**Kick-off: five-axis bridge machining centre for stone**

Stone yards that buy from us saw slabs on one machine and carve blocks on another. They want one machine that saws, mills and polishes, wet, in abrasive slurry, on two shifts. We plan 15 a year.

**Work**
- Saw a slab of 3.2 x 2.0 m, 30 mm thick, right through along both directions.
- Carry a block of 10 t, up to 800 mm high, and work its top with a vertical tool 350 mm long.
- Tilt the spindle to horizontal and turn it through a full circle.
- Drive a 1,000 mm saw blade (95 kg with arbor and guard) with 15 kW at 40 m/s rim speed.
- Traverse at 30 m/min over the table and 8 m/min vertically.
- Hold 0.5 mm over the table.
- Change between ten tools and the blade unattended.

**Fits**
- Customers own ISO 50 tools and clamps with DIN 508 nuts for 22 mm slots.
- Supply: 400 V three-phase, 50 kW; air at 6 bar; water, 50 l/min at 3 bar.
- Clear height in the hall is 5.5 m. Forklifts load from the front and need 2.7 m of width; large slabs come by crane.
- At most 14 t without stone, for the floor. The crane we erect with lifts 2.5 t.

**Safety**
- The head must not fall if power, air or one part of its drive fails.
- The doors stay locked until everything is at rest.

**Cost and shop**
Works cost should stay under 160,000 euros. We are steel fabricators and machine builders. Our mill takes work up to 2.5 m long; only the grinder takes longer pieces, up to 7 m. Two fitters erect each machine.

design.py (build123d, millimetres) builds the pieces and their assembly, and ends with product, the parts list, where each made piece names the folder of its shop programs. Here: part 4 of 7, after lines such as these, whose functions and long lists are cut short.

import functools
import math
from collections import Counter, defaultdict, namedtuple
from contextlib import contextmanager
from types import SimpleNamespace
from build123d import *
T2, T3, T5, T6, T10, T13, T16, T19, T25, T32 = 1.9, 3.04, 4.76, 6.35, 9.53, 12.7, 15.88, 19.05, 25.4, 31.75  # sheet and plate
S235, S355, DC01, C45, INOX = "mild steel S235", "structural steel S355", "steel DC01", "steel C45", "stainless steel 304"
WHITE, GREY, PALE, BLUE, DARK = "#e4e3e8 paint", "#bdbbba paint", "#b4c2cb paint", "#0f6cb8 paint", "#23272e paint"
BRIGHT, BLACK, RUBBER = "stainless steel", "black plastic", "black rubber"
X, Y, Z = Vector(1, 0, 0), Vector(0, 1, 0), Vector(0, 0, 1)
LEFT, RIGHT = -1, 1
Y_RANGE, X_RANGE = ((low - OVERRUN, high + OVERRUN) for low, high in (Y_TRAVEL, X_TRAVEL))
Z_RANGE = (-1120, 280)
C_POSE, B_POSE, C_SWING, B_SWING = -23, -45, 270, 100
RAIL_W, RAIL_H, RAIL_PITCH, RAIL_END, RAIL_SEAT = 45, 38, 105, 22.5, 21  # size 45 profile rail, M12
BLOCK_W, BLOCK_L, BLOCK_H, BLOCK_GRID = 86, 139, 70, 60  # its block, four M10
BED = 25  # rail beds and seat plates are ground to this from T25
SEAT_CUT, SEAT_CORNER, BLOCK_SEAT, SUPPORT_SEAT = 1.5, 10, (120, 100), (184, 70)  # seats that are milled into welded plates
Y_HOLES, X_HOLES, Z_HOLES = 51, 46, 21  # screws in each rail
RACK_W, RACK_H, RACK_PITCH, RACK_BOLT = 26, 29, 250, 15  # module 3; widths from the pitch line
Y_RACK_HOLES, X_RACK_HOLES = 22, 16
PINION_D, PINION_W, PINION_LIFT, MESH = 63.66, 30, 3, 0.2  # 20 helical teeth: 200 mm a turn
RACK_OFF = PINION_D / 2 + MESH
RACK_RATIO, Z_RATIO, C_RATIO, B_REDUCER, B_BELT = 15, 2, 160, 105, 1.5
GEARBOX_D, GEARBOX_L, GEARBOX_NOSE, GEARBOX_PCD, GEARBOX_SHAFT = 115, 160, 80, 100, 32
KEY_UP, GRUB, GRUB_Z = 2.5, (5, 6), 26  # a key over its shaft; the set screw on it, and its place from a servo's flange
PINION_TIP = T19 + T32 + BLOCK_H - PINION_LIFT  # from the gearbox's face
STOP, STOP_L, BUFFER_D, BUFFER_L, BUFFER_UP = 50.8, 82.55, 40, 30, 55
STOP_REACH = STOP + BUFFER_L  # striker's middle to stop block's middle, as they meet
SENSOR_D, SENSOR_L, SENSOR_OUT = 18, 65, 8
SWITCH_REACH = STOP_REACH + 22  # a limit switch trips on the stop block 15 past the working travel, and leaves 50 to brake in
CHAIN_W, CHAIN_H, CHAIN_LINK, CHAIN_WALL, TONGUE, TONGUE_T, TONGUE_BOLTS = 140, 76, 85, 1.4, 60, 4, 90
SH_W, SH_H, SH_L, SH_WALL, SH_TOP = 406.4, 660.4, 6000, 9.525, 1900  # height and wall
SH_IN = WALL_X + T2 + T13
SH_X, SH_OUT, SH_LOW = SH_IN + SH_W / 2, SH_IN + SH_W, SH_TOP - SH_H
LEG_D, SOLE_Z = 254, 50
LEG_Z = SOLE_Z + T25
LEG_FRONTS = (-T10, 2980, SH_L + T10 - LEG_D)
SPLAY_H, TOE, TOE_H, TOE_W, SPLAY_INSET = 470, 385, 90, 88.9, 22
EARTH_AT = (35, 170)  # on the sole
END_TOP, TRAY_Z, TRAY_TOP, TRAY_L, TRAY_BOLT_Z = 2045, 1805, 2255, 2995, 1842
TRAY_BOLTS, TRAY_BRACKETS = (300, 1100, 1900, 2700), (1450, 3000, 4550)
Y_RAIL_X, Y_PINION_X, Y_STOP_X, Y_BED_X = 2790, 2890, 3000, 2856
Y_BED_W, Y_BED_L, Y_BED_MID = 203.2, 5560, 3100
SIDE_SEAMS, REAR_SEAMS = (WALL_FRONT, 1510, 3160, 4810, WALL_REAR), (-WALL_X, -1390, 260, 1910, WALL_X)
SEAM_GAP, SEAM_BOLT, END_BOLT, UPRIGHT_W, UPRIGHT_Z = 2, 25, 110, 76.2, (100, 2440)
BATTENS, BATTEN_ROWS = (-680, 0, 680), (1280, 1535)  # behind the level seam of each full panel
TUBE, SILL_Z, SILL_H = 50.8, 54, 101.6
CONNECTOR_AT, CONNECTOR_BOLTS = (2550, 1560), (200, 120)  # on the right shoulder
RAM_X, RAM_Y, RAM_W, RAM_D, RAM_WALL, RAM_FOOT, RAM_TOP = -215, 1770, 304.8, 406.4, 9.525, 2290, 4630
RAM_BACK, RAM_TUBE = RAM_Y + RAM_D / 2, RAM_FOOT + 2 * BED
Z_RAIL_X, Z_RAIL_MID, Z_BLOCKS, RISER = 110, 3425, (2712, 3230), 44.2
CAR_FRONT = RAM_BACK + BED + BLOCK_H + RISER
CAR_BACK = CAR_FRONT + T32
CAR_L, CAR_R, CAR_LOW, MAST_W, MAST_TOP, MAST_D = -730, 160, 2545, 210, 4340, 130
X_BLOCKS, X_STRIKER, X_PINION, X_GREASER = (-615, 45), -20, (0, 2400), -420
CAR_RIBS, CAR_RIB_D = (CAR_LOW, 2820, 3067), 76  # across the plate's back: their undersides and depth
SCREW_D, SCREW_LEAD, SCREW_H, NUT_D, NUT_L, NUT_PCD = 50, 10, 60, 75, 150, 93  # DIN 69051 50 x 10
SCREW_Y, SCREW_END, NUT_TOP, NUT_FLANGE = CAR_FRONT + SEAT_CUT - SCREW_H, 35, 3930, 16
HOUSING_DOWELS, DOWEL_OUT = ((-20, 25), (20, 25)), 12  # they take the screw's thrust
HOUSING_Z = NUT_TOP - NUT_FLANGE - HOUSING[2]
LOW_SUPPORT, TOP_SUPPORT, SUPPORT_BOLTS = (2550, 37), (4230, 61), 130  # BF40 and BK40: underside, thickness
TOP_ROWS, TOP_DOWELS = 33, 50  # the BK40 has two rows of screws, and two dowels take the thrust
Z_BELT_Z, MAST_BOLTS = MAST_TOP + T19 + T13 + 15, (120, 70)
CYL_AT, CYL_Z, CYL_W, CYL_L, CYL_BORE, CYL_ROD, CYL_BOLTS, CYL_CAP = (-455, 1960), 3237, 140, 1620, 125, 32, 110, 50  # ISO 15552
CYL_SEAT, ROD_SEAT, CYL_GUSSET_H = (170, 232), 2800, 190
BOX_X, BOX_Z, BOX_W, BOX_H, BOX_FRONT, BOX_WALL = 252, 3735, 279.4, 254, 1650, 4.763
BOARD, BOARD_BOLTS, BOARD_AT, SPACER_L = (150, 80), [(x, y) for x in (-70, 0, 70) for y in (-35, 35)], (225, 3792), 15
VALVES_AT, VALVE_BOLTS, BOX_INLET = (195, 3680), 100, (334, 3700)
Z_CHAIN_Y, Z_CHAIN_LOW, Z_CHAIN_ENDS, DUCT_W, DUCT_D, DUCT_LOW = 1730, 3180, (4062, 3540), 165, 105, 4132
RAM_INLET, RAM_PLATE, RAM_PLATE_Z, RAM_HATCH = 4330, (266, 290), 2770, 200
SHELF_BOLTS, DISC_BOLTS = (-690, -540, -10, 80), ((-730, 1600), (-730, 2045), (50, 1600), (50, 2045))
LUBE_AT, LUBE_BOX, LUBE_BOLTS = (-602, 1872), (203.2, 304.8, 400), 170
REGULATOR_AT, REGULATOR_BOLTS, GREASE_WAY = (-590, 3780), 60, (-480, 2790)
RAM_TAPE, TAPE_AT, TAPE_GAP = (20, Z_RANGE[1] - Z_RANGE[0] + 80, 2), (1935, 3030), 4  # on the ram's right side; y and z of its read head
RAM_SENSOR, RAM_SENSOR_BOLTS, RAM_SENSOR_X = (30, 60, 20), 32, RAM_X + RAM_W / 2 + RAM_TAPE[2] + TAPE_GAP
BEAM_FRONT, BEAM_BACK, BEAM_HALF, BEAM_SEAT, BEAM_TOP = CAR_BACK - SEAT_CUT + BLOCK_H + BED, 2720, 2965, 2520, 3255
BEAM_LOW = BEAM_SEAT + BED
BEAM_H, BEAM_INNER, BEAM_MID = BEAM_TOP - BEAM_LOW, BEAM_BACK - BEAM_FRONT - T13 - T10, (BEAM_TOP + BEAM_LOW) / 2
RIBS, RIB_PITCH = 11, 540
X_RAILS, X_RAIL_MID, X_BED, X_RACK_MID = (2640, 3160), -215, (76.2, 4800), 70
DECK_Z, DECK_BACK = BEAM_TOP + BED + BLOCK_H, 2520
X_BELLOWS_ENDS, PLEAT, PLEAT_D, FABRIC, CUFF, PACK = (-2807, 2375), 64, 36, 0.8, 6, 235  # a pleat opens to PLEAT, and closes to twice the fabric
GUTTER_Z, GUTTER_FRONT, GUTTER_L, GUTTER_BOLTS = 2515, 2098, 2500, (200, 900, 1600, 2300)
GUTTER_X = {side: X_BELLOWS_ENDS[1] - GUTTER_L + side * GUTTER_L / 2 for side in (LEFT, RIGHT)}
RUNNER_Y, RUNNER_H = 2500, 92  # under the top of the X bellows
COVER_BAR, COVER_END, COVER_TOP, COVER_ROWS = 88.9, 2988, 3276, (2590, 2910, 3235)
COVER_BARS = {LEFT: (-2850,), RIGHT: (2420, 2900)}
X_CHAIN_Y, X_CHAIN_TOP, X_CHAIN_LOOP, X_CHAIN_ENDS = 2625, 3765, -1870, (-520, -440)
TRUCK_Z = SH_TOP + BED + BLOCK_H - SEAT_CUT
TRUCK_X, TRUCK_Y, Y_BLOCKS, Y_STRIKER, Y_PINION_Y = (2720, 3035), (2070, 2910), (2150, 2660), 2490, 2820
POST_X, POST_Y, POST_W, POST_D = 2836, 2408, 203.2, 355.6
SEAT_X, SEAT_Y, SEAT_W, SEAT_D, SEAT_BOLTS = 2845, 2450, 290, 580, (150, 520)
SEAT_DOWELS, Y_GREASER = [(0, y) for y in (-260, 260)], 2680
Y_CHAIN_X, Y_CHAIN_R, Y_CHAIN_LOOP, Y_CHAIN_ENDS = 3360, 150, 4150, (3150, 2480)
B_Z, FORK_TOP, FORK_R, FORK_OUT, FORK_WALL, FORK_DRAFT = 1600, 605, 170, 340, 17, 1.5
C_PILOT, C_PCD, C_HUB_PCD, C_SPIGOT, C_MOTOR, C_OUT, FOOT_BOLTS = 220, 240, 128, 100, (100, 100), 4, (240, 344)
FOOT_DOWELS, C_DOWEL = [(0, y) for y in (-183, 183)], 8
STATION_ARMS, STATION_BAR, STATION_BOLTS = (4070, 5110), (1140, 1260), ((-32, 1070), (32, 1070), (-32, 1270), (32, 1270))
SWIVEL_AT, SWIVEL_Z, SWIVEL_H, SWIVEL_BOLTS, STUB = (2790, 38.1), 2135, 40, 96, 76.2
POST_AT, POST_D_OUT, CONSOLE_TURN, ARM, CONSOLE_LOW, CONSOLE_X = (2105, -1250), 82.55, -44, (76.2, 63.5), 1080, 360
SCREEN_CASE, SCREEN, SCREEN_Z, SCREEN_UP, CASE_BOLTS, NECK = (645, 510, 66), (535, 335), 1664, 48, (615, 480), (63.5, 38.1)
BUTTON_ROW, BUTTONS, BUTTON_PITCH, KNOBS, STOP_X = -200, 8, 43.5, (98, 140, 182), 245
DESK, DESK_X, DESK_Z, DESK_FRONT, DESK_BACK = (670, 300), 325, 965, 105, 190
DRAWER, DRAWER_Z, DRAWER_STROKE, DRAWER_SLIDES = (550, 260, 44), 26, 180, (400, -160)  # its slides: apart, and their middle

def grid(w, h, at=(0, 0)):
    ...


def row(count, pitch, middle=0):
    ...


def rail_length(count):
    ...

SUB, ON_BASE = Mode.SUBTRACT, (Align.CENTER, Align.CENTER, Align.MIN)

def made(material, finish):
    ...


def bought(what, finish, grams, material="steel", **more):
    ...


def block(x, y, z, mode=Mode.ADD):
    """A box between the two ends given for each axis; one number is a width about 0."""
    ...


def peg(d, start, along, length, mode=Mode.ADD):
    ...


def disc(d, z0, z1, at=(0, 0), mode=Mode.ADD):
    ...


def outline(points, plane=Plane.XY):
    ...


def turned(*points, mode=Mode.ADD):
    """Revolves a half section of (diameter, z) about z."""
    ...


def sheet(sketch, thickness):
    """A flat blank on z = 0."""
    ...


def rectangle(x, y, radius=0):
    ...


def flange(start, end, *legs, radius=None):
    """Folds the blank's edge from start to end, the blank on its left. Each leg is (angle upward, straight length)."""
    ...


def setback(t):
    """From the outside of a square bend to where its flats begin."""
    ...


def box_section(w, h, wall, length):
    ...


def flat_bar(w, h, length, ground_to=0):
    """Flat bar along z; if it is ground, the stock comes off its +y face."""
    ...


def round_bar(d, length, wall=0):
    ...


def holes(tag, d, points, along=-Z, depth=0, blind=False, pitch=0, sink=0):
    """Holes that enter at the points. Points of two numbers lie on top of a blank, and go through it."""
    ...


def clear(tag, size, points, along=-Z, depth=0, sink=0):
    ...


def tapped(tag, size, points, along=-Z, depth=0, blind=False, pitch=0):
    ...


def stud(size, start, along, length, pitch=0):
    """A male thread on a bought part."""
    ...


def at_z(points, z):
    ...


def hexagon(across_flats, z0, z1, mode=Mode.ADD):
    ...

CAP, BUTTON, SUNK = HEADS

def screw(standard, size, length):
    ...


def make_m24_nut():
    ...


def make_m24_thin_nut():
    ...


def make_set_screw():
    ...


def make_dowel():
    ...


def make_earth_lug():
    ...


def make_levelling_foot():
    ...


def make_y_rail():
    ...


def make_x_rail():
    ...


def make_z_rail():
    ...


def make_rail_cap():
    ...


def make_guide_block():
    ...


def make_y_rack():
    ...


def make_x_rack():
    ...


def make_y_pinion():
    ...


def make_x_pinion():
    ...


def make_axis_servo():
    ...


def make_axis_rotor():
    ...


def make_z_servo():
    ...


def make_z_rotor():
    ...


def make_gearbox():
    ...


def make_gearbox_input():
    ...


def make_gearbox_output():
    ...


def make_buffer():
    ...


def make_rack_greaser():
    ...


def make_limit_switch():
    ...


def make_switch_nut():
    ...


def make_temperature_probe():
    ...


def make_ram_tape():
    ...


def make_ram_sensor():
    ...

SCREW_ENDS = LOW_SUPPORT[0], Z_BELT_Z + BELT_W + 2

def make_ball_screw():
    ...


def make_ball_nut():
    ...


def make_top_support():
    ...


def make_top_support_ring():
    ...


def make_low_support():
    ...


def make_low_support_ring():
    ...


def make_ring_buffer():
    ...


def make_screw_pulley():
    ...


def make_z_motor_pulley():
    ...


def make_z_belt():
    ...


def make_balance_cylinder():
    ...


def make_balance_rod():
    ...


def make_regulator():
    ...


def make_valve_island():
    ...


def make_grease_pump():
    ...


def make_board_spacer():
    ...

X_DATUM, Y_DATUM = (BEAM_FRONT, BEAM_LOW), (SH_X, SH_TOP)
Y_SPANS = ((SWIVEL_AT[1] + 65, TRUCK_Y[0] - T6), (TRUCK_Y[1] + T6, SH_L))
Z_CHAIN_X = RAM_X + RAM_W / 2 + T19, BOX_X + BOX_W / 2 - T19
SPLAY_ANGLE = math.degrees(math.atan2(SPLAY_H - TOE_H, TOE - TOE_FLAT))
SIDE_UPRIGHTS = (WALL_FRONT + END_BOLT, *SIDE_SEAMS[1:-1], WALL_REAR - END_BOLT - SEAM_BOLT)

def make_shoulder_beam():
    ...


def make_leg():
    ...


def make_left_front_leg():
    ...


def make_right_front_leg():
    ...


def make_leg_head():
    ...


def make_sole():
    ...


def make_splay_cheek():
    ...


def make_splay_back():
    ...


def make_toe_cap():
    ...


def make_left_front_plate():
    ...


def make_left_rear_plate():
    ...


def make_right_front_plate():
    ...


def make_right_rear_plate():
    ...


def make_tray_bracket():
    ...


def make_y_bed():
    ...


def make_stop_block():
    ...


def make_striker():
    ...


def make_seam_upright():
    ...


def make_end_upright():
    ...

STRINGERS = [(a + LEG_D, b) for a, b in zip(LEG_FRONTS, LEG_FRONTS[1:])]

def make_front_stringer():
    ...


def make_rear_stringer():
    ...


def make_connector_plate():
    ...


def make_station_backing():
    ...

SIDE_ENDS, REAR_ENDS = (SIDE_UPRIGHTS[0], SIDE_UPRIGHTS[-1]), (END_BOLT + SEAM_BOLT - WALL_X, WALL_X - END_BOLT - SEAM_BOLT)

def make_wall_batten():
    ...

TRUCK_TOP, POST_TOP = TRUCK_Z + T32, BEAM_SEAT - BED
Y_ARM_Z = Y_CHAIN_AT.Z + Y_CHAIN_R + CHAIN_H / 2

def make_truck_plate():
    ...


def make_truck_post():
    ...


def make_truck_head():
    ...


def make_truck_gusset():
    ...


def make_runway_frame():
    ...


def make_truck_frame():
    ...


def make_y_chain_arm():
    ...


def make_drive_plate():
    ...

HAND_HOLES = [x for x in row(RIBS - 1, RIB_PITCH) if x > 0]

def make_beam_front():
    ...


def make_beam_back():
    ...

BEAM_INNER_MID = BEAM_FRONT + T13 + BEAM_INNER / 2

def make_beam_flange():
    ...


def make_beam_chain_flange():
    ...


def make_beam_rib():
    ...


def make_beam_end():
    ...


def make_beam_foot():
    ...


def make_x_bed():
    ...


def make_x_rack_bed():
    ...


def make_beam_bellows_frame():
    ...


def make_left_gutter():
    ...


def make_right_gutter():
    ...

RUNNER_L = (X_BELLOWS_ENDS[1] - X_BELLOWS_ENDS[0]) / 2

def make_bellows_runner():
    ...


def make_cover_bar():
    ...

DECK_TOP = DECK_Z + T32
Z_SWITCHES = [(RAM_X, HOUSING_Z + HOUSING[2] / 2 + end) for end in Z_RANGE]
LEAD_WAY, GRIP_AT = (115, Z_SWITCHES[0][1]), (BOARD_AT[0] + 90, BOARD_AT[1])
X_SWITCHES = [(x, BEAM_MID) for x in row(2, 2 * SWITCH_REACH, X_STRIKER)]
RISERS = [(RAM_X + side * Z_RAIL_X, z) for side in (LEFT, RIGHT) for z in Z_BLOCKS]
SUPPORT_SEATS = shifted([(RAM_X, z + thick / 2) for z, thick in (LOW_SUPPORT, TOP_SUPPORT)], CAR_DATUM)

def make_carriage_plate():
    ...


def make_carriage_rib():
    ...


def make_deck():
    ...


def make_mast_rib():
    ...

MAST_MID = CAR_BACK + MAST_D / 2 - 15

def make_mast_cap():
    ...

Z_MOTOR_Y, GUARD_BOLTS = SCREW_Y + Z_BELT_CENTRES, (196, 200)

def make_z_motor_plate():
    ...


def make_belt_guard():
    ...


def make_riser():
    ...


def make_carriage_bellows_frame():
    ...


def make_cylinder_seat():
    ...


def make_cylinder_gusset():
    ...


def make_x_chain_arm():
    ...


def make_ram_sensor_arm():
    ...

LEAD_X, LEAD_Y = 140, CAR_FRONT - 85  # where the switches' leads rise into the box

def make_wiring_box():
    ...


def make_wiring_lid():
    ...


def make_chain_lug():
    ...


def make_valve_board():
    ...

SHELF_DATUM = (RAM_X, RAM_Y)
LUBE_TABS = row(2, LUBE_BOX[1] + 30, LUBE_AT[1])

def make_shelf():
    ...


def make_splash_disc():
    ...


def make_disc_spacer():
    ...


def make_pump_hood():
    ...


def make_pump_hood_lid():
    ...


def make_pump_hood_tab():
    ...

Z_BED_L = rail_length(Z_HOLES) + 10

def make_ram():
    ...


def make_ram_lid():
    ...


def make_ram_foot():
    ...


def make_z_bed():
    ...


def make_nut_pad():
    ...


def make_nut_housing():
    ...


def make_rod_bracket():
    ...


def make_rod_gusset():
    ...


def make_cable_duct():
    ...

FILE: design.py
def grommet(bore, hole, wall):
    with BuildPart() as part:
        turned((bore, -hole / 8), (1.3 * hole, -hole / 8), (1.3 * hole, 0), (hole, 0), (hole, wall), (1.15 * hole, wall), (hole, wall + hole / 10), (bore, wall + hole / 10))
    return part.part


@bought("cable grommet 40", RUBBER, 20, "rubber")
def make_grommet():
    return grommet(22, 40, T2)


@bought("open cable grommet 32", RUBBER, 6, "rubber")
def make_hood_grommet():
    return grommet(24, 32, 3.5)


def edge_grommet(hole, wall):
    with BuildPart() as part:
        turned((hole - 4, -3), (hole + 5, -3), (hole + 5, 0), (hole, 0), (hole, wall), (hole + 4, wall), (hole, wall + 3), (hole - 4, wall + 3))
    return part.part


@bought("edge grommet 100 for 3 mm sheet", RUBBER, 12, "rubber")
def make_tray_grommet():
    return edge_grommet(100, 3.2)


@bought("edge grommet 90 for 32 mm plate", RUBBER, 30, "rubber")
def make_inlet_grommet():
    return edge_grommet(90, 32)


@bought("edge grommet 20 for 32 mm plate", RUBBER, 5, "rubber")
def make_lead_grommet():
    return edge_grommet(20, 32)


@bought("cable clamp for 10 mm cable, M6", BLACK, 15, "PA6")
def make_cable_clamp():
    with BuildPart() as part:
        block(16, (-10, 24), (0, 30))
        peg(9.5, (-8, 0, SPACER_L + 6), X, 16, SUB)
        clear("plate", 6, [(0, 15, 30)], -Z, 30)
    return part.part


@bought("edge grommet 70 for 5 mm plate", RUBBER, 9, "rubber")
def make_outlet_grommet():
    return edge_grommet(70, 5)


@bought("edge grommet 80 for 10 mm plate", RUBBER, 13, "rubber")
def make_ram_grommet():
    return edge_grommet(80, 10)


@bought("open cable grommet 25", RUBBER, 4, "rubber")
def make_box_grommet():
    return grommet(19, 25, 5)


@bought("cable grommet 25", RUBBER, 8, "rubber")
def make_stub_grommet():
    return grommet(11, 25, 6.7)


@bought("cable grommet 12", RUBBER, 1, "rubber")
def make_desk_grommet():
    return grommet(5, 12, 5.1)


# ================================================================ console on its swinging arm
ARM_Z = SWIVEL_Z + SWIVEL_H + T10
ARM_RUN = Vector(*POST_AT) - Vector(*SWIVEL_AT)
ARM_TAIL, HEAD_D, SWIVEL_STOP = 30, 114.3, (0, 49)
SWIVEL, SWIVEL_RANGE = "support-arm swivel with friction lining and end stops, 2000 N m", (0, 90)
CASE_Y = -NECK[1] / 2


@made(S235, GREY)
def make_console_stub():
    with BuildPart() as part:
        box_section(STUB, STUB, 6.35, SWIVEL_Z - T13 - SH_TOP - T10)
        holes("cable", 25, [(STUB / 2, 0, 50 - T10)], -X, 6.35)
    return part.part


@made(S235, GREY)
def make_stub_foot():
    with BuildPart() as part:
        sheet(rectangle(STUB + 50, (-STUB / 2, STUB / 2 + 12)), T10)
    return part.part


@made(S235, GREY)
def make_stub_cap():
    with BuildPart() as part:
        sheet(rectangle(SWIVEL_BOLTS + 22, SWIVEL_BOLTS + 22, 8), T13)
        holes("cable", 40, [(0, 0)])
        clear("swivel", 8, grid(SWIVEL_BOLTS, SWIVEL_BOLTS))
    return part.part


@bought(SWIVEL, DARK, 1100)
def make_swivel_base():
    with BuildPart() as part:
        block(SWIVEL_BOLTS + 22, SWIVEL_BOLTS + 22, (0, 10))
        disc(112, 10, 29.5)
        disc(64.1, 2, 32, mode=SUB)
        disc(76.1, 3.9, 14.1, mode=SUB)
        disc(40, 0, 2, mode=SUB)
        block((-60, 4), (-4, 60), (18, 32), SUB)  # the quarter in which the stop screw swings
        tapped("stub", 8, at_z(grid(SWIVEL_BOLTS, SWIVEL_BOLTS), 10), -Z, 10)
    return part.part


@bought(SWIVEL, DARK, 900)
def make_swivel_top():
    with BuildPart() as part:
        disc(64, 4, 32)
        disc(76, 4, 14)
        disc(120, 30, SWIVEL_H)
        disc(40, 0, SWIVEL_H, mode=SUB)
        tapped("arm", 8, at_z([*grid(30, 98), SWIVEL_STOP], SWIVEL_H), -Z, 10)
    return part.part


@made(S355, WHITE)
def make_arm_pad():
    with BuildPart() as part:
        sheet(rectangle(90, 122, 12), T10)
        holes("cable", 40, [(0, 0)])
        clear("swivel", 8, grid(30, 98))
        clear("stop", 8, [SWIVEL_STOP])
    return part.part


@made(S235, WHITE)
def make_console_arm():
    with BuildPart() as part:
        box_section(*ARM, 3.175, ARM_TAIL + ARM_RUN.length - HEAD_D / 2)
        holes("cable", 40, [(0, -ARM[1] / 2, ARM_TAIL)], Y, 3.175)
    return part.part


@made(S235, WHITE)
def make_post_head():
    with BuildPart() as part:
        box_section(HEAD_D, HEAD_D, 9.525, 85)
        holes("cable", 40, [(-HEAD_D / 2, 0, 42)], X, 9.525)
    return part.part


@made(S235, WHITE)
def make_post_cap():
    with BuildPart() as part:
        sheet(rectangle(HEAD_D - 4, HEAD_D - 4, 17), T3)
    return part.part


@made(S235, WHITE)
def make_post_collar():
    with BuildPart() as part:
        sheet(rectangle(HEAD_D - 4, HEAD_D - 4, 17), T6)
        holes("cable", 60, [(0, 0)])
    return part.part


POST_TOP_Z, LOW_ARM = ARM_Z - 10 - T6, (88.9, 50.8)
LOW_ARM_Z = CONSOLE_LOW + LOW_ARM[1] / 2


@made(S235, WHITE)
def make_console_post():
    with BuildPart() as part:
        round_bar(POST_D_OUT, POST_TOP_Z - CONSOLE_LOW - LOW_ARM[1], 3.175)
    return part.part


@made(S235, WHITE)
def make_low_arm():
    with BuildPart() as part:
        box_section(*LOW_ARM, 3.175, CONSOLE_X + 120)
        holes("post", 50, [(0, LOW_ARM[1] / 2, 50)], -Y, 3.175)
        holes("neck", 25, [(0, LOW_ARM[1] / 2, 50 + CONSOLE_X)], -Y, 3.175)
        holes("lead", 12, [(-LOW_ARM[0] / 2, 0, 50 + DESK_X - 40)], X, 3.175)
    return part.part


NECK_Z = CONSOLE_LOW + LOW_ARM[1], 1942
NECK_BOLTS = row(2, 440)


@made(S235, WHITE)
def make_console_neck():
    with BuildPart() as part:
        box_section(*NECK, 6.35, NECK_Z[1] - NECK_Z[0])
        tapped("case", 6, [(0, CASE_Y, SCREEN_Z + z - NECK_Z[0]) for z in NECK_BOLTS], Y, 6.35)
        holes("cable", 25, [(0, CASE_Y, SCREEN_Z - 160 - NECK_Z[0])], Y, 6.35)
    return part.part


@made(S235, WHITE)
def make_neck_plate():
    with BuildPart() as part:
        flat_bar(88.9, T13, 100)
    return part.part


@made(DC01, DARK)
def make_screen_case():
    width, high, deep = SCREEN_CASE
    corners = [grid(width - 2 * setback(T2), high - 2 * setback(T2))[k] for k in (0, 1, 3, 2)]
    with BuildPart() as part:
        sheet(outline(corners), T2)
        for start, end in zip(corners, corners[1:] + corners[:1]):
            flange(start, end, (90, deep - setback(T2)))
        clear("neck", 6, [(0, y) for y in NECK_BOLTS])
        clear("spacer", 5, grid(*CASE_BOLTS))
        clear("screen", 4, grid(100, 100, (0, SCREEN_UP)))  # VESA 100
        holes("cable", 25, [(0, -160)])
    return part.part


@bought("hexagon spacer M5 x 64, female both ends", "zinc steel", 30)
def make_case_spacer():
    length = SCREEN_CASE[2] - T2
    with BuildPart() as part:
        hexagon(10, 0, length)
        tapped("ends", 5, [(0, 0, 0)], Z, 14, blind=True)
        tapped("ends", 5, [(0, 0, length)], -Z, 14, blind=True)
    return part.part


BUTTON_SPOTS = [(x, BUTTON_ROW) for x in row(BUTTONS, BUTTON_PITCH, -108)]
KNOB_SPOTS, STOP_SPOT = [(x, BUTTON_ROW) for x in KNOBS], (STOP_X, BUTTON_ROW)


@made("aluminium 5052-H32", "#111318 paint")
def make_screen_front():
    with BuildPart() as part:
        with BuildSketch() as blank:
            RectangleRounded(*SCREEN_CASE[:2], 8)
            with Locations((0, SCREEN_UP)):
                Rectangle(SCREEN[0] + 1, SCREEN[1] + 1, mode=SUB)
        sheet(blank.sketch, T3)
        clear("spacer", 5, grid(*CASE_BOLTS))
        tapped("button", 22, [*BUTTON_SPOTS, *KNOB_SPOTS, STOP_SPOT], pitch=1)
    return part.part


@bought("panel computer with 24 inch touch screen, 24 V 60 W, VESA 100", "#1579b8 plastic", 6500, "aluminium")
def make_screen():
    deep = SCREEN_CASE[2] + T3 - T2
    with BuildPart() as part:
        block(*SCREEN, (25, deep))
        block(300, 200, (0, 25))
        tapped("case", 4, at_z(grid(100, 100), 0), Z, 10, blind=True)
    return part.part


def operator(*head):
    """A 22 mm panel device."""
    with BuildPart() as part:
        turned((0, 0), *head)
        stud(22, (0, 0, 0), -Z, 30, pitch=1)
    return part.part


@bought("illuminated push button 22 mm, 24 V", "#d9dbd2 plastic", 30, "PA6")
def make_push_button():
    return operator((32, 0), (30, 7), (24, 7), (24, 9), (0, 9))


@bought("override knob 22 mm with potentiometer, 24 V", "#3a3d42 plastic", 40, "PA6")
def make_override_knob():
    return operator((34, 0), (34, 4), (24, 6), (22, 24), (0, 24))


@bought("emergency stop button 22 mm, two channels, 24 V", "#e8541e plastic", 70, "PA6")
def make_stop_button():
    return operator((66, 0), (66, 2), (28, 2), (28, 20), (42, 22), (42, 32), (30, 37), (0, 38))


DESK_SLOPE = math.degrees(math.atan2(DESK_BACK - DESK_FRONT, DESK[1]))
DESK_Y = -LOW_ARM[0] / 2
KEYBOARD, KEYBOARD_BOLTS = (630, 270), (600, 240)
FLAP, FLAP_Z, FLAP_BOLTS, FLAP_KNOB = (610, 72), 44, (-250, -110, 110, 250), 75
DRAWER_SLIDE_L, TRACK_BOLTS, RUNNER_BOLTS, DRAWER_LUG = 250, 200, 120, -110


@made(DC01, WHITE)
def make_desk():
    half, back = DESK[0] / 2 - T2, setback(T2)
    with BuildPart() as part:
        sheet(rectangle(2 * half, (T2 - DESK[1], -back)), T2)
        flange((half, -back), (-half, -back), (90, DESK_BACK - back - 1))
        holes("lead", 12, [(-40, -T2, LOW_ARM_Z - DESK_Z)], Y, T2)
        clear("slide", 4, grid(DRAWER_SLIDES[0], TRACK_BOLTS, (0, DRAWER_SLIDES[1])))
    return part.part


@made(DC01, WHITE)
def make_desk_front():
    with BuildPart() as part:
        with BuildSketch() as blank:
            add(rectangle(DESK[0] - 2 * T2, (0, DESK_FRONT)))
            add(rectangle(DRAWER[0] + 10, (10, DRAWER_Z + DRAWER[2] + 4), 2), mode=SUB)
        sheet(blank.sketch, T2)
    return part.part


@made(DC01, WHITE)
def make_drawer():
    width, deep, high = DRAWER
    corners = [grid(width - 2 * setback(T2), deep - 2 * setback(T2))[k] for k in (0, 1, 3, 2)]
    with BuildPart() as part:
        sheet(outline(corners), T2)
        for start, end in zip(corners, corners[1:] + corners[:1]):
            flange(start, end, (90, high - setback(T2)))
        clear("slide", 4, grid(DRAWER_SLIDES[0], RUNNER_BOLTS, (0, DRAWER_SLIDES[1] + DESK[1] - deep / 2)))
        clear("flap", 4, [(x, -deep / 2, FLAP_Z - DRAWER_Z) for x in (*FLAP_BOLTS, FLAP_KNOB)], Y, T2)
    return part.part


DRAWER_SLIDE = f"ball slide 35 x 24 x {DRAWER_SLIDE_L}, stroke {DRAWER_STROKE}, with end stops and a hold-in catch"


@bought(DRAWER_SLIDE, "zinc steel", 300)
def make_drawer_track():
    with BuildPart() as part:
        block(DRAWER_SLIDE_L, 35, (0, 18))
        block(DRAWER_SLIDE_L, 25, (9, 15), SUB)
        block(DRAWER_SLIDE_L, 17, (15, 18), SUB)
        block((DRAWER_LUG - 5, DRAWER_LUG + 5 + DRAWER_STROKE), (5, 10), (5, 9), SUB)
        tapped("desk", 4, [(x, 0, 0) for x in row(2, TRACK_BOLTS)], Z, 9)
    return part.part


@bought(DRAWER_SLIDE, "zinc steel", 220)
def make_drawer_runner():
    top = DRAWER_Z - T2
    with BuildPart() as part:
        block(DRAWER_SLIDE_L, 24.9, (9.05, 14.95))
        block(DRAWER_SLIDE_L, 16.9, (14, top))
        block((DRAWER_LUG - 5, DRAWER_LUG + 5), (5.5, 9.5), (6, 10))
        tapped("drawer", 4, [(x, 0, top) for x in row(2, RUNNER_BOLTS)], -Z, 10, blind=True)
    return part.part


@made(DC01, WHITE)
def make_desk_cheek():
    with BuildPart() as part:
        sheet(outline([(0, 0), (0, DESK_BACK), (-DESK[1], DESK_FRONT), (-DESK[1], 0)]), T2)
    return part.part


@made(S235, WHITE)
def make_desk_top():
    with BuildPart() as part:
        with BuildSketch() as blank:
            Rectangle(DESK[0], math.hypot(DESK[1], DESK_BACK - DESK_FRONT))
            RectangleRounded(KEYBOARD[0] - 70, KEYBOARD[1] - 70, 10, mode=SUB)
        sheet(blank.sketch, T5)
        tapped("keyboard", 4, grid(*KEYBOARD_BOLTS))
    return part.part


@made(DC01, "#f6f6f6 paint")
def make_desk_flap():
    with BuildPart() as part:
        sheet(rectangle(*FLAP, 5), T2)
        clear("drawer", 4, [(x, 0) for x in FLAP_BOLTS])
        clear("knob", 4, [(FLAP_KNOB, 0)])
    return part.part


@bought("ball knob 28 with M4 stud", BLACK, 15, "PA6")
def make_flap_knob():
    with BuildPart() as part:
        turned((0, 0), (12, 0), (12, 6), (26, 12), (28, 20), (18, 28), (0, 29))
        stud(4, (0, 0, 0), -Z, 10)
    return part.part


@bought("sealed keyboard with trackball, USB 5 V", "#2c333d plastic", 1600, "ABS")
def make_keyboard():
    with BuildPart() as part:
        block(*KEYBOARD, (0, 8))
        with Locations((-60, 0, 8)), GridLocations(28, 32, 15, 5):
            Box(23, 26, 5, align=ON_BASE)
        with Locations((240, 0, 4)):
            Sphere(30, arc_size1=0, align=ON_BASE)
        clear("desk", 4, at_z(grid(*KEYBOARD_BOLTS), 8), -Z, 8)
    return part.part


# ================================================================ assembly, in the order of the work
PLACES_OF, MAKERS, WHERE = defaultdict(list), {}, {}
BODIES, JOINS, ORDER, ANCHORED = defaultdict(list), [], [], []
work = SimpleNamespace(steps=ORDER, body="frame")


def place(origin, z=Z, x=None):
    return Plane(origin, x_dir=x or (X if abs(z.X) < 0.5 else Y), z_dir=z).location


def lay(origin, u, v, way, thickness):
    """A flat piece with its sketch along u and v and its thickness along way, either face up."""
    normal = u.cross(v)
    return place(Vector(origin) + (way * thickness if normal.dot(way) < 0 else Vector()), normal, u)


def lengthwise(side, x, y, length, z):
    """A long piece on a shoulder, its x outward and its y up: the left one is the right one turned end for end."""
    return place((side * x, y + length * (side > 0), z), -Y * side, X * side)


def point(at, p=(0, 0, 0)):
    return (at * Pos(p)).position


def heading(at, way=Z):
    return point(at, way) - at.position


def numbers(v):
    return [round(c, 4) + 0.0 for c in v]


@functools.cache
def box_corners(maker):
    box = maker().bounding_box()
    return [(x, y, z) for x in (box.min.X, box.max.X) for y in (box.min.Y, box.max.Y) for z in (box.min.Z, box.max.Z)]


def step(names, way, parts=None):
    """way: where they come from, by their own depth if it is a unit vector; or a list of moves from their place outward."""
    if isinstance(way, Vector) and way.length > 2:
        way = {"from": numbers(way.normalized()), "travel": round(way.length)}
    elif isinstance(way, Vector):
        depths = [point(WHERE[name][1], p).dot(way) for name in parts or names[:1] for p in box_corners(WHERE[name][0])]
        way = {"from": numbers(way), "travel": round(max(depths) - min(depths) + 10)}
    work.steps.append({"put": names, **(way if isinstance(way, dict) else {"path": [numbers(v) for v in way]})})


def copies(maker, places, body=None, **joins):
    name, names = maker.card.name, []
    MAKERS[name] = maker
    for at in places if isinstance(places, list) else [places]:
        PLACES_OF[name].append(at)
        names.append(f"{name}-{len(PLACES_OF[name])}")
        WHERE[names[-1]] = maker, at
    BODIES[body or work.body] += names
    JOINS.extend([a, b, how] for how, others in joins.items() for a in names for b in others)
    return names


def put(maker, places, way=Z, body=None, **joins):
    names = copies(maker, places, body, **joins)
    step(names, way)
    return names


def put_unit(parts, way=Z):
    """The fixed and the moving parts of a bought unit, as (maker, place, body)."""
    names = [copies(*part)[0] for part in parts]
    step(names, way, names)
    return names


def holes_of(maker, tag):
    maker()
    return [hole for hole in maker.card.holes if hole.tag == tag]


def fasten(standard, size, length, through, tag, way=None, travel=1, singly=False):
    """A screw in each hole of that tag. way: where the screws point, if the piece may lie either way round."""
    seats = defaultdict(list)
    for name in through:
        maker, at = WHERE[name]
        for hole in holes_of(maker, tag):
            seat, along = point(at, hole.at), heading(at, hole.along)
            if way and along.dot(way) < 0:
                seat, along = seat + along * hole.depth, -along
            seats[tuple(numbers(-along))].append(place(seat + along * 0.49 * bool(hole.sink), -along))
    lots = [(lot, Vector(out) * travel) for out, places in seats.items() for lot in (places if singly else [places])]
    return [name for lot, out in lots for name in put(screw(standard, size, length), lot, out)]


def fit_nuts(nut_maker, through, tag, way, path=None):
    """A nut behind each hole of that tag; way: where the screws point."""
    ends = [(point(WHERE[name][1], hole.at), point(WHERE[name][1], hole.at + hole.along * hole.depth)) for name in through for hole in holes_of(WHERE[name][0], tag)]
    put(nut_maker, [place(max(pair, key=way.dot), way) for pair in ends], path or way)


def fit_switches(maker, places, nut_z):
    """Screwed in to their gap, and locked."""
    put(maker, places, heading(places[0]))
    put(make_switch_nut, [at * Pos(0, 0, nut_z) for at in places], heading(places[0]) * 45)


@contextmanager
def on_body(body):
    before, work.body = work.body, body
    yield
    work.body = before


@contextmanager
def bench(name, way=Z):
    """What is put in here is built aside, and then comes from way as one."""
    outer, work.steps, before = work.steps, [], len(WHERE)
    yield
    outer.append({"group": name, "steps": work.steps})
    work.steps = outer
    step([f"@{name}"], way, list(WHERE)[before:])


HAND = {LEFT: "left", RIGHT: "right"}
JOINTS, COUPLES, STOPS, DRIVES, SLINGS, LOOPS = [], [], [], [], [], []


def joint(name, kind, on, moves, at, axis, span=None, **more):
    JOINTS.append({"name": name, "type": kind, "on": on, "moves": moves, "at": numbers(Vector(at)), "axis": numbers(axis), **({"range": list(span)} if span else {}), **more})


def batten_columns(seams):
    return [(seams[k] + seams[k + 1]) / 2 + off for k in (1, 2) for off in BATTENS]


def fit_dowels(maker, plate, spots, face, way):
    """Pressed into a plate at those of its spots, to stand out of its face along way."""
    at = WHERE[plate][1]
    put(maker, [at * place((*spot, face + way.Z * DOWEL_OUT), -way) for spot in spots], heading(at, way), press=[plate])


def weld_shoulder(side):
    out = X * side
    beam = put(make_shoulder_beam, lengthwise(side, SH_X, 0, SH_L, SH_TOP - SH_H / 2))
    legs, soles = [], []
    for k, front in enumerate(LEG_FRONTS):
        maker = make_leg if k else {LEFT: make_left_front_leg, RIGHT: make_right_front_leg}[side]
        head = put(make_leg_head, place((side * SH_X, front + LEG_D / 2, SH_LOW - T10)), -Z, weld=beam)
        leg_k = put(maker, place((side * SH_X, front + LEG_D / 2, LEG_Z)), -Z, weld=head)
        sole = put(make_sole, lay((side * SH_OUT, front, SOLE_Z), out, Y, Z, T25), -Z, weld=leg_k)
        root = Vector(side * SH_OUT, front + SPLAY_INSET, LEG_Z)
        cheeks = put(make_splay_cheek, [lay(root + Y * y, out, Z, Y, T10) for y in (0, T10 + TOE_W)], out, weld=leg_k + sole)
        down = (X * math.cos(math.radians(SPLAY_ANGLE)) * side - Z * math.sin(math.radians(SPLAY_ANGLE)))
        inward = down.cross(Y) * -side
        put(make_splay_back, lay(root + Y * T10 + Z * SPLAY_H + down * 8, down, Y, inward, T6), -inward, weld=cheeks)
        put(make_toe_cap, place(root + out * TOE + Y * (T10 + TOE_W * (side > 0)) + Z * TOE_H, -Z, out), out, weld=cheeks)
        legs.append(leg_k)
        soles += sole
    stringers = [
        put(maker, lengthwise(side, SH_IN + TUBE / 2, span[0], span[1] - span[0], 250), -out, weld=a + b)
        for maker, span, a, b in zip((make_front_stringer, make_rear_stringer), STRINGERS, legs, legs[1:])
    ]
    makers = {LEFT: (make_left_front_plate, make_left_rear_plate), RIGHT: (make_right_front_plate, make_right_rear_plate)}[side]
    ends = [put(maker, lay((side * SH_IN, y, SH_LOW), out, Z, way, T10), way, weld=beam) for maker, y, way in zip(makers, (0, SH_L), (-Y, Y))]
    front_plate = ends[0]
    ends[0] = put(make_runway_frame, lay((side * SH_X, Y_SPANS[0][0], SH_TOP), out, Z, -Y, T6), weld=beam)
    put(make_tray_bracket, [lay((side * SH_OUT, y - T10 / 2, TRAY_Z), out, Z, Y, T10) for y in TRAY_BRACKETS], out, weld=beam)
    put(make_y_bed, lengthwise(side, Y_BED_X, Y_BED_MID - Y_BED_L / 2, Y_BED_L, SH_TOP + T25 / 2), weld=beam)
    stops = put(make_stop_block, [place((side * Y_STOP_X, Y_STRIKER + end + way * STOP_REACH, SH_TOP), Z, -Y * way) for end, way in zip(Y_RANGE, (-1, 1))], weld=beam)
    for y, below in zip(SIDE_UPRIGHTS, (legs[0], stringers[0], legs[1], stringers[1], legs[2])):
        put(make_end_upright if y in SIDE_ENDS else make_seam_upright, place((side * (SH_IN - T13 / 2), y, UPRIGHT_Z[0]), Z, Y * side), -out, weld=beam + below)
    put(make_wall_batten, [place((side * (SH_IN - T13 / 2), y, BATTEN_ROWS[0] - 20), Z, Y * side) for y in batten_columns(SIDE_SEAMS)], -out, weld=beam)
    if side == RIGHT:
        put(make_connector_plate, lay((SH_OUT, *CONNECTOR_AT), Y, Z, X, T13), X, weld=beam)
        put(make_station_backing, [lay((SH_IN, y, STATION_BOLTS[0][1] - 20), Y, Z, -X, T13) for y in STATION_ARMS], -X, weld=beam)
        foot = put(make_stub_foot, place((*SWIVEL_AT, SH_TOP)), weld=beam + front_plate)
        stub = put(make_console_stub, place((*SWIVEL_AT, SH_TOP + T10)), weld=foot + front_plate)
        put(make_stub_cap, ARM_AT * Pos(0, 0, SWIVEL_Z - T13), weld=stub)
    feet = [point(WHERE[sole][1], hole.at) for sole in soles for hole in holes_of(make_sole, "foot")]
    put(make_m24_thin_nut, [place((p.X, p.Y, SOLE_Z), -Z) for p in feet], -Z)
    ANCHORED.extend(put(make_levelling_foot, [place((p.X, p.Y, 0)) for p in feet], -Z))
    return SimpleNamespace(ends=ends, stops=stops)


ARM_AT = Pos(*SWIVEL_AT) * Rot(0, 0, math.degrees(math.atan2(ARM_RUN.Y, ARM_RUN.X)))
CONSOLE_AT = Pos(*POST_AT) * Rot(0, 0, CONSOLE_TURN)


def fit_buffers(stops):
    places = [WHERE[stop][1] * place((STOP / 2, 0, BUFFER_UP), X) for stop in stops]
    return [put(make_buffer, at, heading(at))[0] for at in places]


def slide_on(rail_at, count, offsets, body):
    """Blocks go on over the rail's nearer end."""
    names = []
    for z in sorted(offsets, key=abs):
        run = math.copysign(rail_length(count) / 2 + BLOCK_L / 2 + 5, z) - z
        names += put(make_guide_block, rail_at * Pos(0, 0, z), [heading(rail_at) * run, heading(rail_at, Y) * 400], body)
    return names


def lock_hub(hub, body):
    """The set screw that holds a hub on its key."""
    maker, at = WHERE[hub]
    (hole,) = holes_of(maker, "key")
    put(make_set_screw, at * place(hole.at + hole.along * (hole.depth - GRUB[1]), X), heading(at, X) * 80, body)


def gear_drive(name, at, carrier, gear):
    """Plate, gearbox, pinion and servo, built aside and dropped through their seat. Returns what the joints need."""
    face = place(Vector(at) + Z * T19, -Z, -X)
    flange_at = face * Pos(0, 0, -GEARBOX_L)
    with bench(f"{name} drive"):
        plate = put(make_drive_plate, place(at))
        gearbox = put_unit([(make_gearbox, face, carrier), (make_gearbox_input, face, f"{name} rotor"), (make_gearbox_output, face, f"{name} pinion")])
        fasten(CAP, 10, 35, plate, "gearbox", Z)
        wheel = put(gear, face * Pos(0, 0, PINION_TIP - PINION_W), -Z, f"{name} pinion", press=gearbox[2:])
        servo = put_unit([(make_axis_servo, flange_at, carrier), (make_axis_rotor, flange_at, f"{name} rotor")])
        fasten(CAP, 8, 25, servo[:1], "flange")
        lock_hub(gearbox[1], f"{name} rotor")
    fasten(CAP, 12, 40, plate, "seat")
    joint(f"{name} pinion", "hinge", carrier, f"{name} pinion", Vector(at), Z)
    joint(f"{name} rotor", "hinge", carrier, f"{name} rotor", flange_at.position, Z)
    return SimpleNamespace(name=name, servo=servo, gearbox=gearbox, pinion=wheel[0])


def couple_rack(drive, axis, rack_name, sense):
    COUPLES.append({"follows": f"{drive.name} pinion", "drive": axis, "ratio": sense * 360 / (math.pi * PINION_D), "between": [drive.pinion, rack_name], "unit": True})
    COUPLES.append({"follows": f"{drive.name} rotor", "drive": f"{drive.name} pinion", "ratio": RACK_RATIO, "between": drive.gearbox[1:], "unit": True})

def build_y_axis(side):
    out, hand = X * side, HAND[side]
    with bench(f"{hand} shoulder"):
        shoulder = weld_shoulder(side)
    fasten(CAP, 8, 14, put(make_earth_lug, place((side * (SH_OUT + EARTH_AT[0]), LEG_FRONTS[-1] + EARTH_AT[1], LEG_Z))), "earth")
    rail_at = lengthwise(side, Y_RAIL_X, Y_BED_MID, 0, SH_TOP + BED)
    fasten(CAP, 12, 40, put(make_y_rail, rail_at), "bed")
    shoulder.rack = put(make_y_rack, lengthwise(side, Y_PINION_X + RACK_OFF, Y_BED_MID, 0, SH_TOP + BED))
    fasten(CAP, 8, 35, shoulder.rack, "bed")
    buffers = fit_buffers(shoulder.stops)
    slide_on(rail_at, Y_HOLES, [side * (Y_BED_MID - y) for y in Y_BLOCKS], "bridge")
    with on_body("bridge"):
        with bench(f"{hand} truck"):
            plate = put(make_truck_plate, lay((side * Y_RAIL_X, Y_STRIKER, TRUCK_Z), out, Y, Z, T32))
            post = put(make_truck_post, place((side * POST_X, POST_Y, TRUCK_TOP)), weld=plate)
            shoulder.head = put(make_truck_head, place((side * SEAT_X, SEAT_Y, POST_TOP)), weld=post)
            put(make_truck_gusset, [lay((side * (POST_X + POST_W / 2), y - T13 / 2, POST_TOP), out, Z, Y, T13) for y in row(2, POST_D - 70, POST_Y)], out, weld=post + shoulder.head)
            striker = put(make_striker, place((side * Y_STOP_X, Y_STRIKER, TRUCK_Z), -Z), -Z, weld=plate)
            shoulder.frames = [put(make_truck_frame, lay((side * SH_X, y, SH_TOP), out, Z, way, T6), way, weld=plate) for y, way in zip(TRUCK_Y, (-Y, Y))]
            if side == RIGHT:
                put(make_y_chain_arm, place((POST_X + POST_W / 2, Y_CHAIN_ENDS[1] - TONGUE / 2, Y_ARM_Z + T13 / 2), X, Y), X, weld=post)
        fasten(CAP, 10, 45, plate, "block", -Z)
        fit_dowels(make_dowel, *shoulder.head, SEAT_DOWELS, BED, Z)
        put(make_rack_greaser, place((side * (Y_PINION_X + RACK_OFF), Y_GREASER, TRUCK_TOP)))
        fit_switches(make_limit_switch, [place((side * Y_STOP_X, y, TRUCK_Z - SENSOR_OUT)) for y in row(2, 2 * SWITCH_REACH, Y_STRIKER)], SENSOR_OUT + T32)
        shoulder.drive = gear_drive(f"{hand} y", (side * Y_PINION_X, Y_PINION_Y, TRUCK_TOP), "bridge", make_y_pinion)
    couple_rack(shoulder.drive, "y", shoulder.rack[0], -side)
    STOPS.extend({"joint": "y", "at": end, "between": [striker[0], buffer]} for end, buffer in zip(Y_RANGE, buffers))
    return shoulder


def build_bridge(shoulders):
    sides = (LEFT, RIGHT)
    with bench("bridge"):
        front = {LEFT: put(make_beam_front, lay((0, BEAM_FRONT, BEAM_MID), -X, Z, Y, T13))}
        front[RIGHT] = put(make_beam_front, lay((0, BEAM_FRONT, BEAM_MID), X, Z, Y, T13), X, weld=front[LEFT])
        low = {s: put(make_beam_flange, lay((0, BEAM_INNER_MID, BEAM_LOW), X * s, Y, Z, T13), Y, weld=front[s]) for s in sides}
        for x in row(RIBS, RIB_PITCH):
            put(make_beam_rib, lay((x - T10 / 2, BEAM_INNER_MID, BEAM_MID), Y, Z, X, T10), Y, weld=[name for s in sides if x * s >= 0 for name in front[s] + low[s]])
        top = {s: put(maker, lay((0, BEAM_INNER_MID, BEAM_TOP), X * s, Y, -Z, T13), weld=front[s]) for s, maker in zip(sides, (make_beam_chain_flange, make_beam_flange))}
        back = {s: put(make_beam_back, lay((0, BEAM_BACK, BEAM_MID), X * s, Z, -Y, T10), Y, weld=low[s] + top[s]) for s in sides}
        JOINS.extend([*skin[LEFT], *skin[RIGHT], "weld"] for skin in (low, top, back))
        for s, x in zip(sides, X_BELLOWS_ENDS):
            put(make_beam_end, lay((s * BEAM_HALF, BEAM_FRONT, BEAM_MID), Y, Z, X * s, T13), X * s, weld=front[s] + back[s] + top[s])
            put(make_beam_foot, place((s * SEAT_X, SEAT_Y, BEAM_LOW), -Z), -Z, weld=front[s] + low[s])
            put(make_beam_bellows_frame, lay((x, *X_DATUM), Y, Z, X * s, T6), -Y, weld=front[s] + top[s])
            put(make_cover_bar, [place((bar, BEAM_FRONT - COVER_BAR / 2, BEAM_LOW)) for bar in COVER_BARS[s]], Z, weld=front[s])
        put(make_x_bed, [place((X_RAIL_MID - X_BED[1] / 2, BEAM_FRONT - T25 / 2, z), X, Z) for z in X_RAILS], -Y, weld=front[LEFT] + front[RIGHT])
        put(make_x_rack_bed, place((X_RACK_MID - X_RACK_HOLES * RACK_PITCH / 2, X_PINION[1] + RACK_OFF + RACK_BOLT, BEAM_TOP + T25 / 2), X, Y), weld=top[LEFT] + top[RIGHT])
        for x, below in zip(row(2, RUNNER_L, sum(X_BELLOWS_ENDS) / 2), (top[LEFT], top[LEFT] + top[RIGHT])):
            put(make_bellows_runner, lay((x, RUNNER_Y, BEAM_TOP), X, Z, Y, T6), weld=below)
        stops = [put(make_stop_block, place((X_STRIKER + end + s * STOP_REACH, BEAM_FRONT, BEAM_MID), -Y, -X * s), -Y, weld=front[s])[0] for end, s in zip(X_RANGE, sides)]
    fasten(CAP, 16, 45, [name for s in sides for name in shoulders[s].head], "bridge", Z)
    put(make_temperature_probe, place((HAND_HOLES[0], BEAM_FRONT + T13, BEAM_MID - 70), Y), Y * 600, glue=front[RIGHT])  # through a hand hole
    for z in X_RAILS:
        rail_at = place((X_RAIL_MID, BEAM_FRONT - BED, z), X, Z)
        fasten(CAP, 12, 40, put(make_x_rail, rail_at, -Y), "bed")
        slide_on(rail_at, X_HOLES, [x - X_RAIL_MID for x in X_BLOCKS], "carriage")
    x_rack = put(make_x_rack, place((X_RACK_MID, X_PINION[1] + RACK_OFF, BEAM_TOP + BED), X, Y))
    fasten(CAP, 8, 35, x_rack, "bed")
    return SimpleNamespace(rack=x_rack[0], buffers=fit_buffers(stops))


def weld_carriage():
    plate = put(make_carriage_plate, lay((RAM_X, CAR_BACK, CAR_LOW), X, Z, -Y, T32))
    deck = put(make_deck, place((RAM_X, CAR_BACK, DECK_Z)), Y, weld=plate)
    put(make_carriage_rib, [place((RAM_X, CAR_BACK, z)) for z in CAR_RIBS], Y, weld=plate)
    ribs = put(make_mast_rib, [lay((x - T13 / 2, CAR_BACK, DECK_TOP), Y, Z, X, T13) for x in row(2, 170, RAM_X)], Y, weld=plate + deck)
    put(make_mast_cap, place((RAM_X, MAST_MID, MAST_TOP)), weld=plate + ribs)
    put(make_riser, [place((x, CAR_FRONT - 44.45 / 2, z - 55), Z, -X) for x, z in RISERS], -Y, weld=plate)
    seat = put(make_cylinder_seat, place((*CYL_AT, CYL_Z - T19)), -Y, weld=plate)
    gussets = [CYL_AT[0] + CYL_W / 2 + 10 - off for off in (CYL_SEAT[0], T10)]
    put(make_cylinder_gusset, [lay((x, CAR_FRONT, CYL_Z - T19), -Y, Z, X, T10) for x in gussets], -Y, weld=plate + seat)
    striker = put(make_striker, place((X_STRIKER, CAR_BACK, BEAM_MID), Y), Y, weld=plate)
    for side, x in ((LEFT, CAR_L), (RIGHT, CAR_R)):
        put(make_carriage_bellows_frame, lay((x, *X_DATUM), Y, Z, X * side, T6), X * side, weld=plate + deck)
    put(make_x_chain_arm, place((X_CHAIN_ENDS[1] + TONGUE / 2, CAR_BACK, X_CHAIN_TOP + T13 / 2), Y, -X), Y, weld=plate)
    box = put(make_wiring_box, place((BOX_X, CAR_FRONT, BOX_Z), -Y), -Y, weld=plate)
    put(make_chain_lug, place((Z_CHAIN_X[1] + T19 / 2, Z_CHAIN_Y, Z_CHAIN_ENDS[1]), Z, Y), -Z, weld=box)
    put(make_ram_sensor_arm, place((RAM_SENSOR_X + RAM_SENSOR[2] + T13 / 2, CAR_FRONT, TAPE_AT[1]), -Y, Z), -Y, weld=plate)
    return SimpleNamespace(plate=plate, seat=seat, striker=striker[0])


def build_ram():
    tube = put(make_ram, place((RAM_X, RAM_Y, RAM_TUBE)))
    foot = put(make_ram_foot, place((RAM_X, RAM_Y, RAM_TUBE), -Z), -Z, weld=tube)
    put(make_ram_lid, place((RAM_X, RAM_Y, RAM_TOP - T5)), weld=tube)
    pad = put(make_nut_pad, place((RAM_X, RAM_BACK + T25 / 2, HOUSING_Z)), Y, weld=tube)
    put(make_z_bed, [place((x, RAM_BACK + T25 / 2, Z_RAIL_MID - Z_BED_L / 2)) for x in row(2, 2 * Z_RAIL_X, RAM_X)], Y, weld=tube)
    bracket = put(make_rod_bracket, place((*CYL_AT, ROD_SEAT - T19)), -X, weld=tube)
    put(make_rod_gusset, lay((RAM_X - RAM_W / 2, CYL_AT[1] - 42, ROD_SEAT - T19), -X, Z, Y, T10), -X, weld=tube + bracket)
    put(make_chain_lug, place((Z_CHAIN_X[0] - T19 / 2, Z_CHAIN_Y, Z_CHAIN_ENDS[0]), Z, -Y), X, weld=tube)
    put(make_cable_duct, place((RAM_X + RAM_W / 2 + DUCT_D, Z_CHAIN_Y, DUCT_LOW), -X, -Y), X, weld=tube)
    put(make_dowel, [place((RAM_X + x, RAM_BACK + BED + DOWEL_OUT, HOUSING_Z + z), -Y) for x, z in HOUSING_DOWELS], Y, press=pad)
    fit_dowels(make_dowel, *foot, FOOT_DOWELS, BED, Z)
    put(make_ram_grommet, place((RAM_X + RAM_W / 2, Z_CHAIN_Y, RAM_INLET - 6), -X), [X * 40, -Z * 400], snap=tube)
    put(make_ram_tape, place((RAM_X + RAM_W / 2, TAPE_AT[0], TAPE_AT[1] - sum(Z_RANGE) / 2), X), X, glue=tube)
    for x in row(2, 2 * Z_RAIL_X, RAM_X):
        rail_at = place((x, RAM_BACK + BED, Z_RAIL_MID))
        z_rail = put(make_z_rail, rail_at, Y)
        fasten(CAP, 12, 40, z_rail, "bed")
        put(make_rail_cap, [rail_at * place((0, RAIL_H - 4.05, z), Y) for z in row(Z_HOLES, RAIL_PITCH)], Y, press=z_rail)
        slide_on(rail_at, Z_HOLES, [z - Z_RAIL_MID for z in Z_BLOCKS], "carriage")


def on_screw(z):
    return place((RAM_X, SCREW_Y, z))


def build_carriage(bridge):
    with bench("carriage", -Y):
        carriage = weld_carriage()
        fit_switches(make_limit_switch, [place((x, CAR_BACK + SENSOR_OUT, z), -Y) for x, z in X_SWITCHES], SENSOR_OUT + T32)
        fit_switches(make_limit_switch, [place((x, CAR_FRONT - SENSOR_OUT, z), Y) for x, z in Z_SWITCHES], SENSOR_OUT + T32)
        fit_dowels(make_dowel, *carriage.plate, [(x, SUPPORT_SEATS[1][1]) for x in row(2, TOP_DOWELS)], T32 - SEAT_CUT, Z)
        with bench("ball screw", -Y):
            ball_screw, nut = put_unit([(make_ball_screw, on_screw(SCREW_ENDS[0]), "z screw"), (make_ball_nut, on_screw(NUT_TOP), "ram")])
            with on_body("ram"):
                housing = put(make_nut_housing, on_screw(HOUSING_Z), -Z)
                fasten(CAP, 10, 30, [nut], "flange")
            top = put_unit([(make_top_support, on_screw(TOP_SUPPORT[0])), (make_top_support_ring, on_screw(TOP_SUPPORT[0]), "z screw")])
            buffer = put(make_ring_buffer, on_screw(sum(LOW_SUPPORT)), -Z)
            low = put_unit([(make_low_support, on_screw(LOW_SUPPORT[0])), (make_low_support_ring, on_screw(LOW_SUPPORT[0]), "z screw")], -Z)
            JOINS.extend([[low[1], ball_screw, "press"], [buffer[0], low[0], "glue"]])
        fasten(CAP, 12, 90, [top[0], low[0]], "plate")
        with on_body("ram"):
            with bench("ram", -Y):
                build_ram()
            fasten(CAP, 10, 120, housing, "pad")
        fasten(CAP, 10, 90, carriage.plate, "z block", -Y)
    fasten(CAP, 10, 45, carriage.plate, "x block", Y)
    drive = gear_drive("x", (*X_PINION, DECK_TOP), "carriage", make_x_pinion)
    couple_rack(drive, "x", bridge.rack, 1)
    put(make_rack_greaser, place((X_GREASER, X_PINION[1] + RACK_OFF, DECK_TOP)))
    STOPS.extend({"joint": "x", "at": end, "between": [carriage.striker, name]} for end, name in zip(X_RANGE, bridge.buffers))

    motor_at = place((RAM_X, Z_MOTOR_Y, MAST_TOP + T19))
    with bench("z drive"):
        plate = put(make_z_motor_plate, place((RAM_X, MAST_MID, MAST_TOP + T19)))
        servo = put_unit([(make_z_servo, motor_at), (make_z_rotor, motor_at, "z rotor")], -Z)
        fasten(CAP, 8, 25, servo[:1], "flange")
    fasten(CAP, 10, 30, plate, "mast")
    large = put(make_screw_pulley, on_screw(Z_BELT_Z), Z, "z screw")
    lock_hub(*large, "z screw")
    small = put(make_z_motor_pulley, place((RAM_X, Z_MOTOR_Y, Z_BELT_Z)), Z, "z rotor")
    lock_hub(*small, "z rotor")
    z_belt = put(make_z_belt, on_screw(Z_BELT_Z), {"in_place": "wound"})
    fasten(BUTTON, 6, 12, put(make_belt_guard, place((RAM_X, MAST_MID, MAST_TOP + T19 + T13 + 55), -Z, -X)), "plate", -Z)
    joint("z screw", "hinge", "carriage", "z screw", (RAM_X, SCREW_Y, TOP_SUPPORT[0] + 30), Z)
    joint("z rotor", "hinge", "carriage", "z rotor", motor_at.position, Z)
    COUPLES.append({"follows": "z screw", "drive": "z", "ratio": -360 / SCREW_LEAD, "between": [ball_screw, nut], "unit": True})
    COUPLES.append({"follows": "z rotor", "drive": "z screw", "between": small + large, "belt": z_belt[0]})

    cylinder = put_unit([(make_balance_cylinder, place((*CYL_AT, CYL_Z))), (make_balance_rod, place((*CYL_AT, ROD_SEAT)), "ram")])
    fasten(CAP, 12, 35, carriage.seat, "cylinder", Z)
    put(make_m24_nut, place((*CYL_AT, ROD_SEAT - T19), -Z), -Z, "ram")
    STOPS.extend([{"joint": "z", "at": Z_RANGE[0], "between": [nut, buffer[0]]}, {"joint": "z", "at": Z_RANGE[1], "between": cylinder[::-1]}])
    carriage.x_servo, carriage.z_servo = drive.servo, servo
    return carriage


def dress_carriage():
    on_plate = lambda x, z, off=0: place((x, CAR_FRONT - off, z), -Y)
    put(make_ram_sensor, place((RAM_SENSOR_X, *TAPE_AT), X), -Y)
    fasten(CAP, 6, 20, ["Ram sensor arm-1"], "sensor")
    fasten(CAP, 6, 16, put(make_regulator, on_plate(*REGULATOR_AT), -Y), "plate")
    fasten(CAP, 6, 30, put(make_valve_island, on_plate(*VALVES_AT), -Y), "plate")
    put(make_board_spacer, [on_plate(BOARD_AT[0] + x, BOARD_AT[1] + z) for x, z in BOARD_BOLTS], -Y)
    fasten(CAP, 3, 6, put(make_valve_board, on_plate(*BOARD_AT, SPACER_L), -Y), "spacer")
    put(make_box_grommet, place((LEAD_X, LEAD_Y, BOX_Z - BOX_H / 2)), -Z, snap=["Wiring box-1"])
    put(make_inlet_grommet, place((BOX_INLET[0], CAR_BACK, BOX_INLET[1]), -Y), Y, snap=["Carriage plate-1"])
    put(make_lead_grommet, [place((x, CAR_FRONT, z), Y) for x, z in (LEAD_WAY, GREASE_WAY)], -Y, snap=["Carriage plate-1"])
    fasten(CAP, 6, 40, put(make_cable_clamp, on_plate(*GRIP_AT), -Y), "plate")
    put(make_outlet_grommet, place((Z_CHAIN_X[1] - CHAIN_H / 2, Z_CHAIN_Y, BOX_Z - BOX_H / 2)), -Z, snap=["Wiring box-1"])
    fasten(BUTTON, 4, 6, put(make_wiring_lid, place((BOX_X, BOX_FRONT, BOX_Z), Y, -X), -Y), "box")
    with bench("shelf", -Y):
        shelf = put(make_shelf, place((*SHELF_DATUM, CAR_LOW - T13)))
        fasten(CAP, 8, 20, put(make_grease_pump, place((*LUBE_AT, CAR_LOW))), "shelf")
        with bench("pump hood"):
            hood = put(make_pump_hood, place((*LUBE_AT, CAR_LOW)))
            put(make_hood_grommet, place((LUBE_AT[0], LUBE_AT[1] + LUBE_BOX[1] / 2, CAR_LOW + 100), -Y), Y, snap=hood)
            put(make_pump_hood_lid, place((*LUBE_AT, CAR_LOW + LUBE_BOX[2])), weld=hood)
            tabs = put(make_pump_hood_tab, [place((LUBE_AT[0], y, CAR_LOW)) for y in LUBE_TABS], -Z, weld=hood)
        fasten(CAP, 6, 16, tabs, "shelf")
    fasten(CAP, 10, 35, shelf, "carriage", Z)
    with on_body("bridge"):
        for side, maker in ((LEFT, make_left_gutter), (RIGHT, make_right_gutter)):
            fasten(BUTTON, 6, 12, put(maker, place((GUTTER_X[side], BEAM_FRONT, GUTTER_Z)), -Z), "beam")
    put(make_disc_spacer, [place((*at, CAR_LOW - T13 - 25)) for at in DISC_BOLTS], -Z)
    fasten(CAP, 8, 45, put(make_splash_disc, place((*SHELF_DATUM, CAR_LOW - T13 - 25 - T6)), -Z * 350), "shelf", Z)


HEAD_AT = Pos(RAM_X, RAM_Y, B_Z) * Rot(0, 0, C_POSE)
CRADLE_AT = HEAD_AT * Rot(B_POSE, 0, 0)
B_AXIS, TOOL_AXIS = heading(HEAD_AT, X), heading(CRADLE_AT)
C_MOTOR_AT = place((RAM_X, RAM_Y + C_MOTOR[0], RAM_FOOT + BED + C_MOTOR[1]), -Z, Y)


def on_arm(side, x, at=HEAD_AT):
    return at * place((side * x, 0, 0), X * side, Y * side)
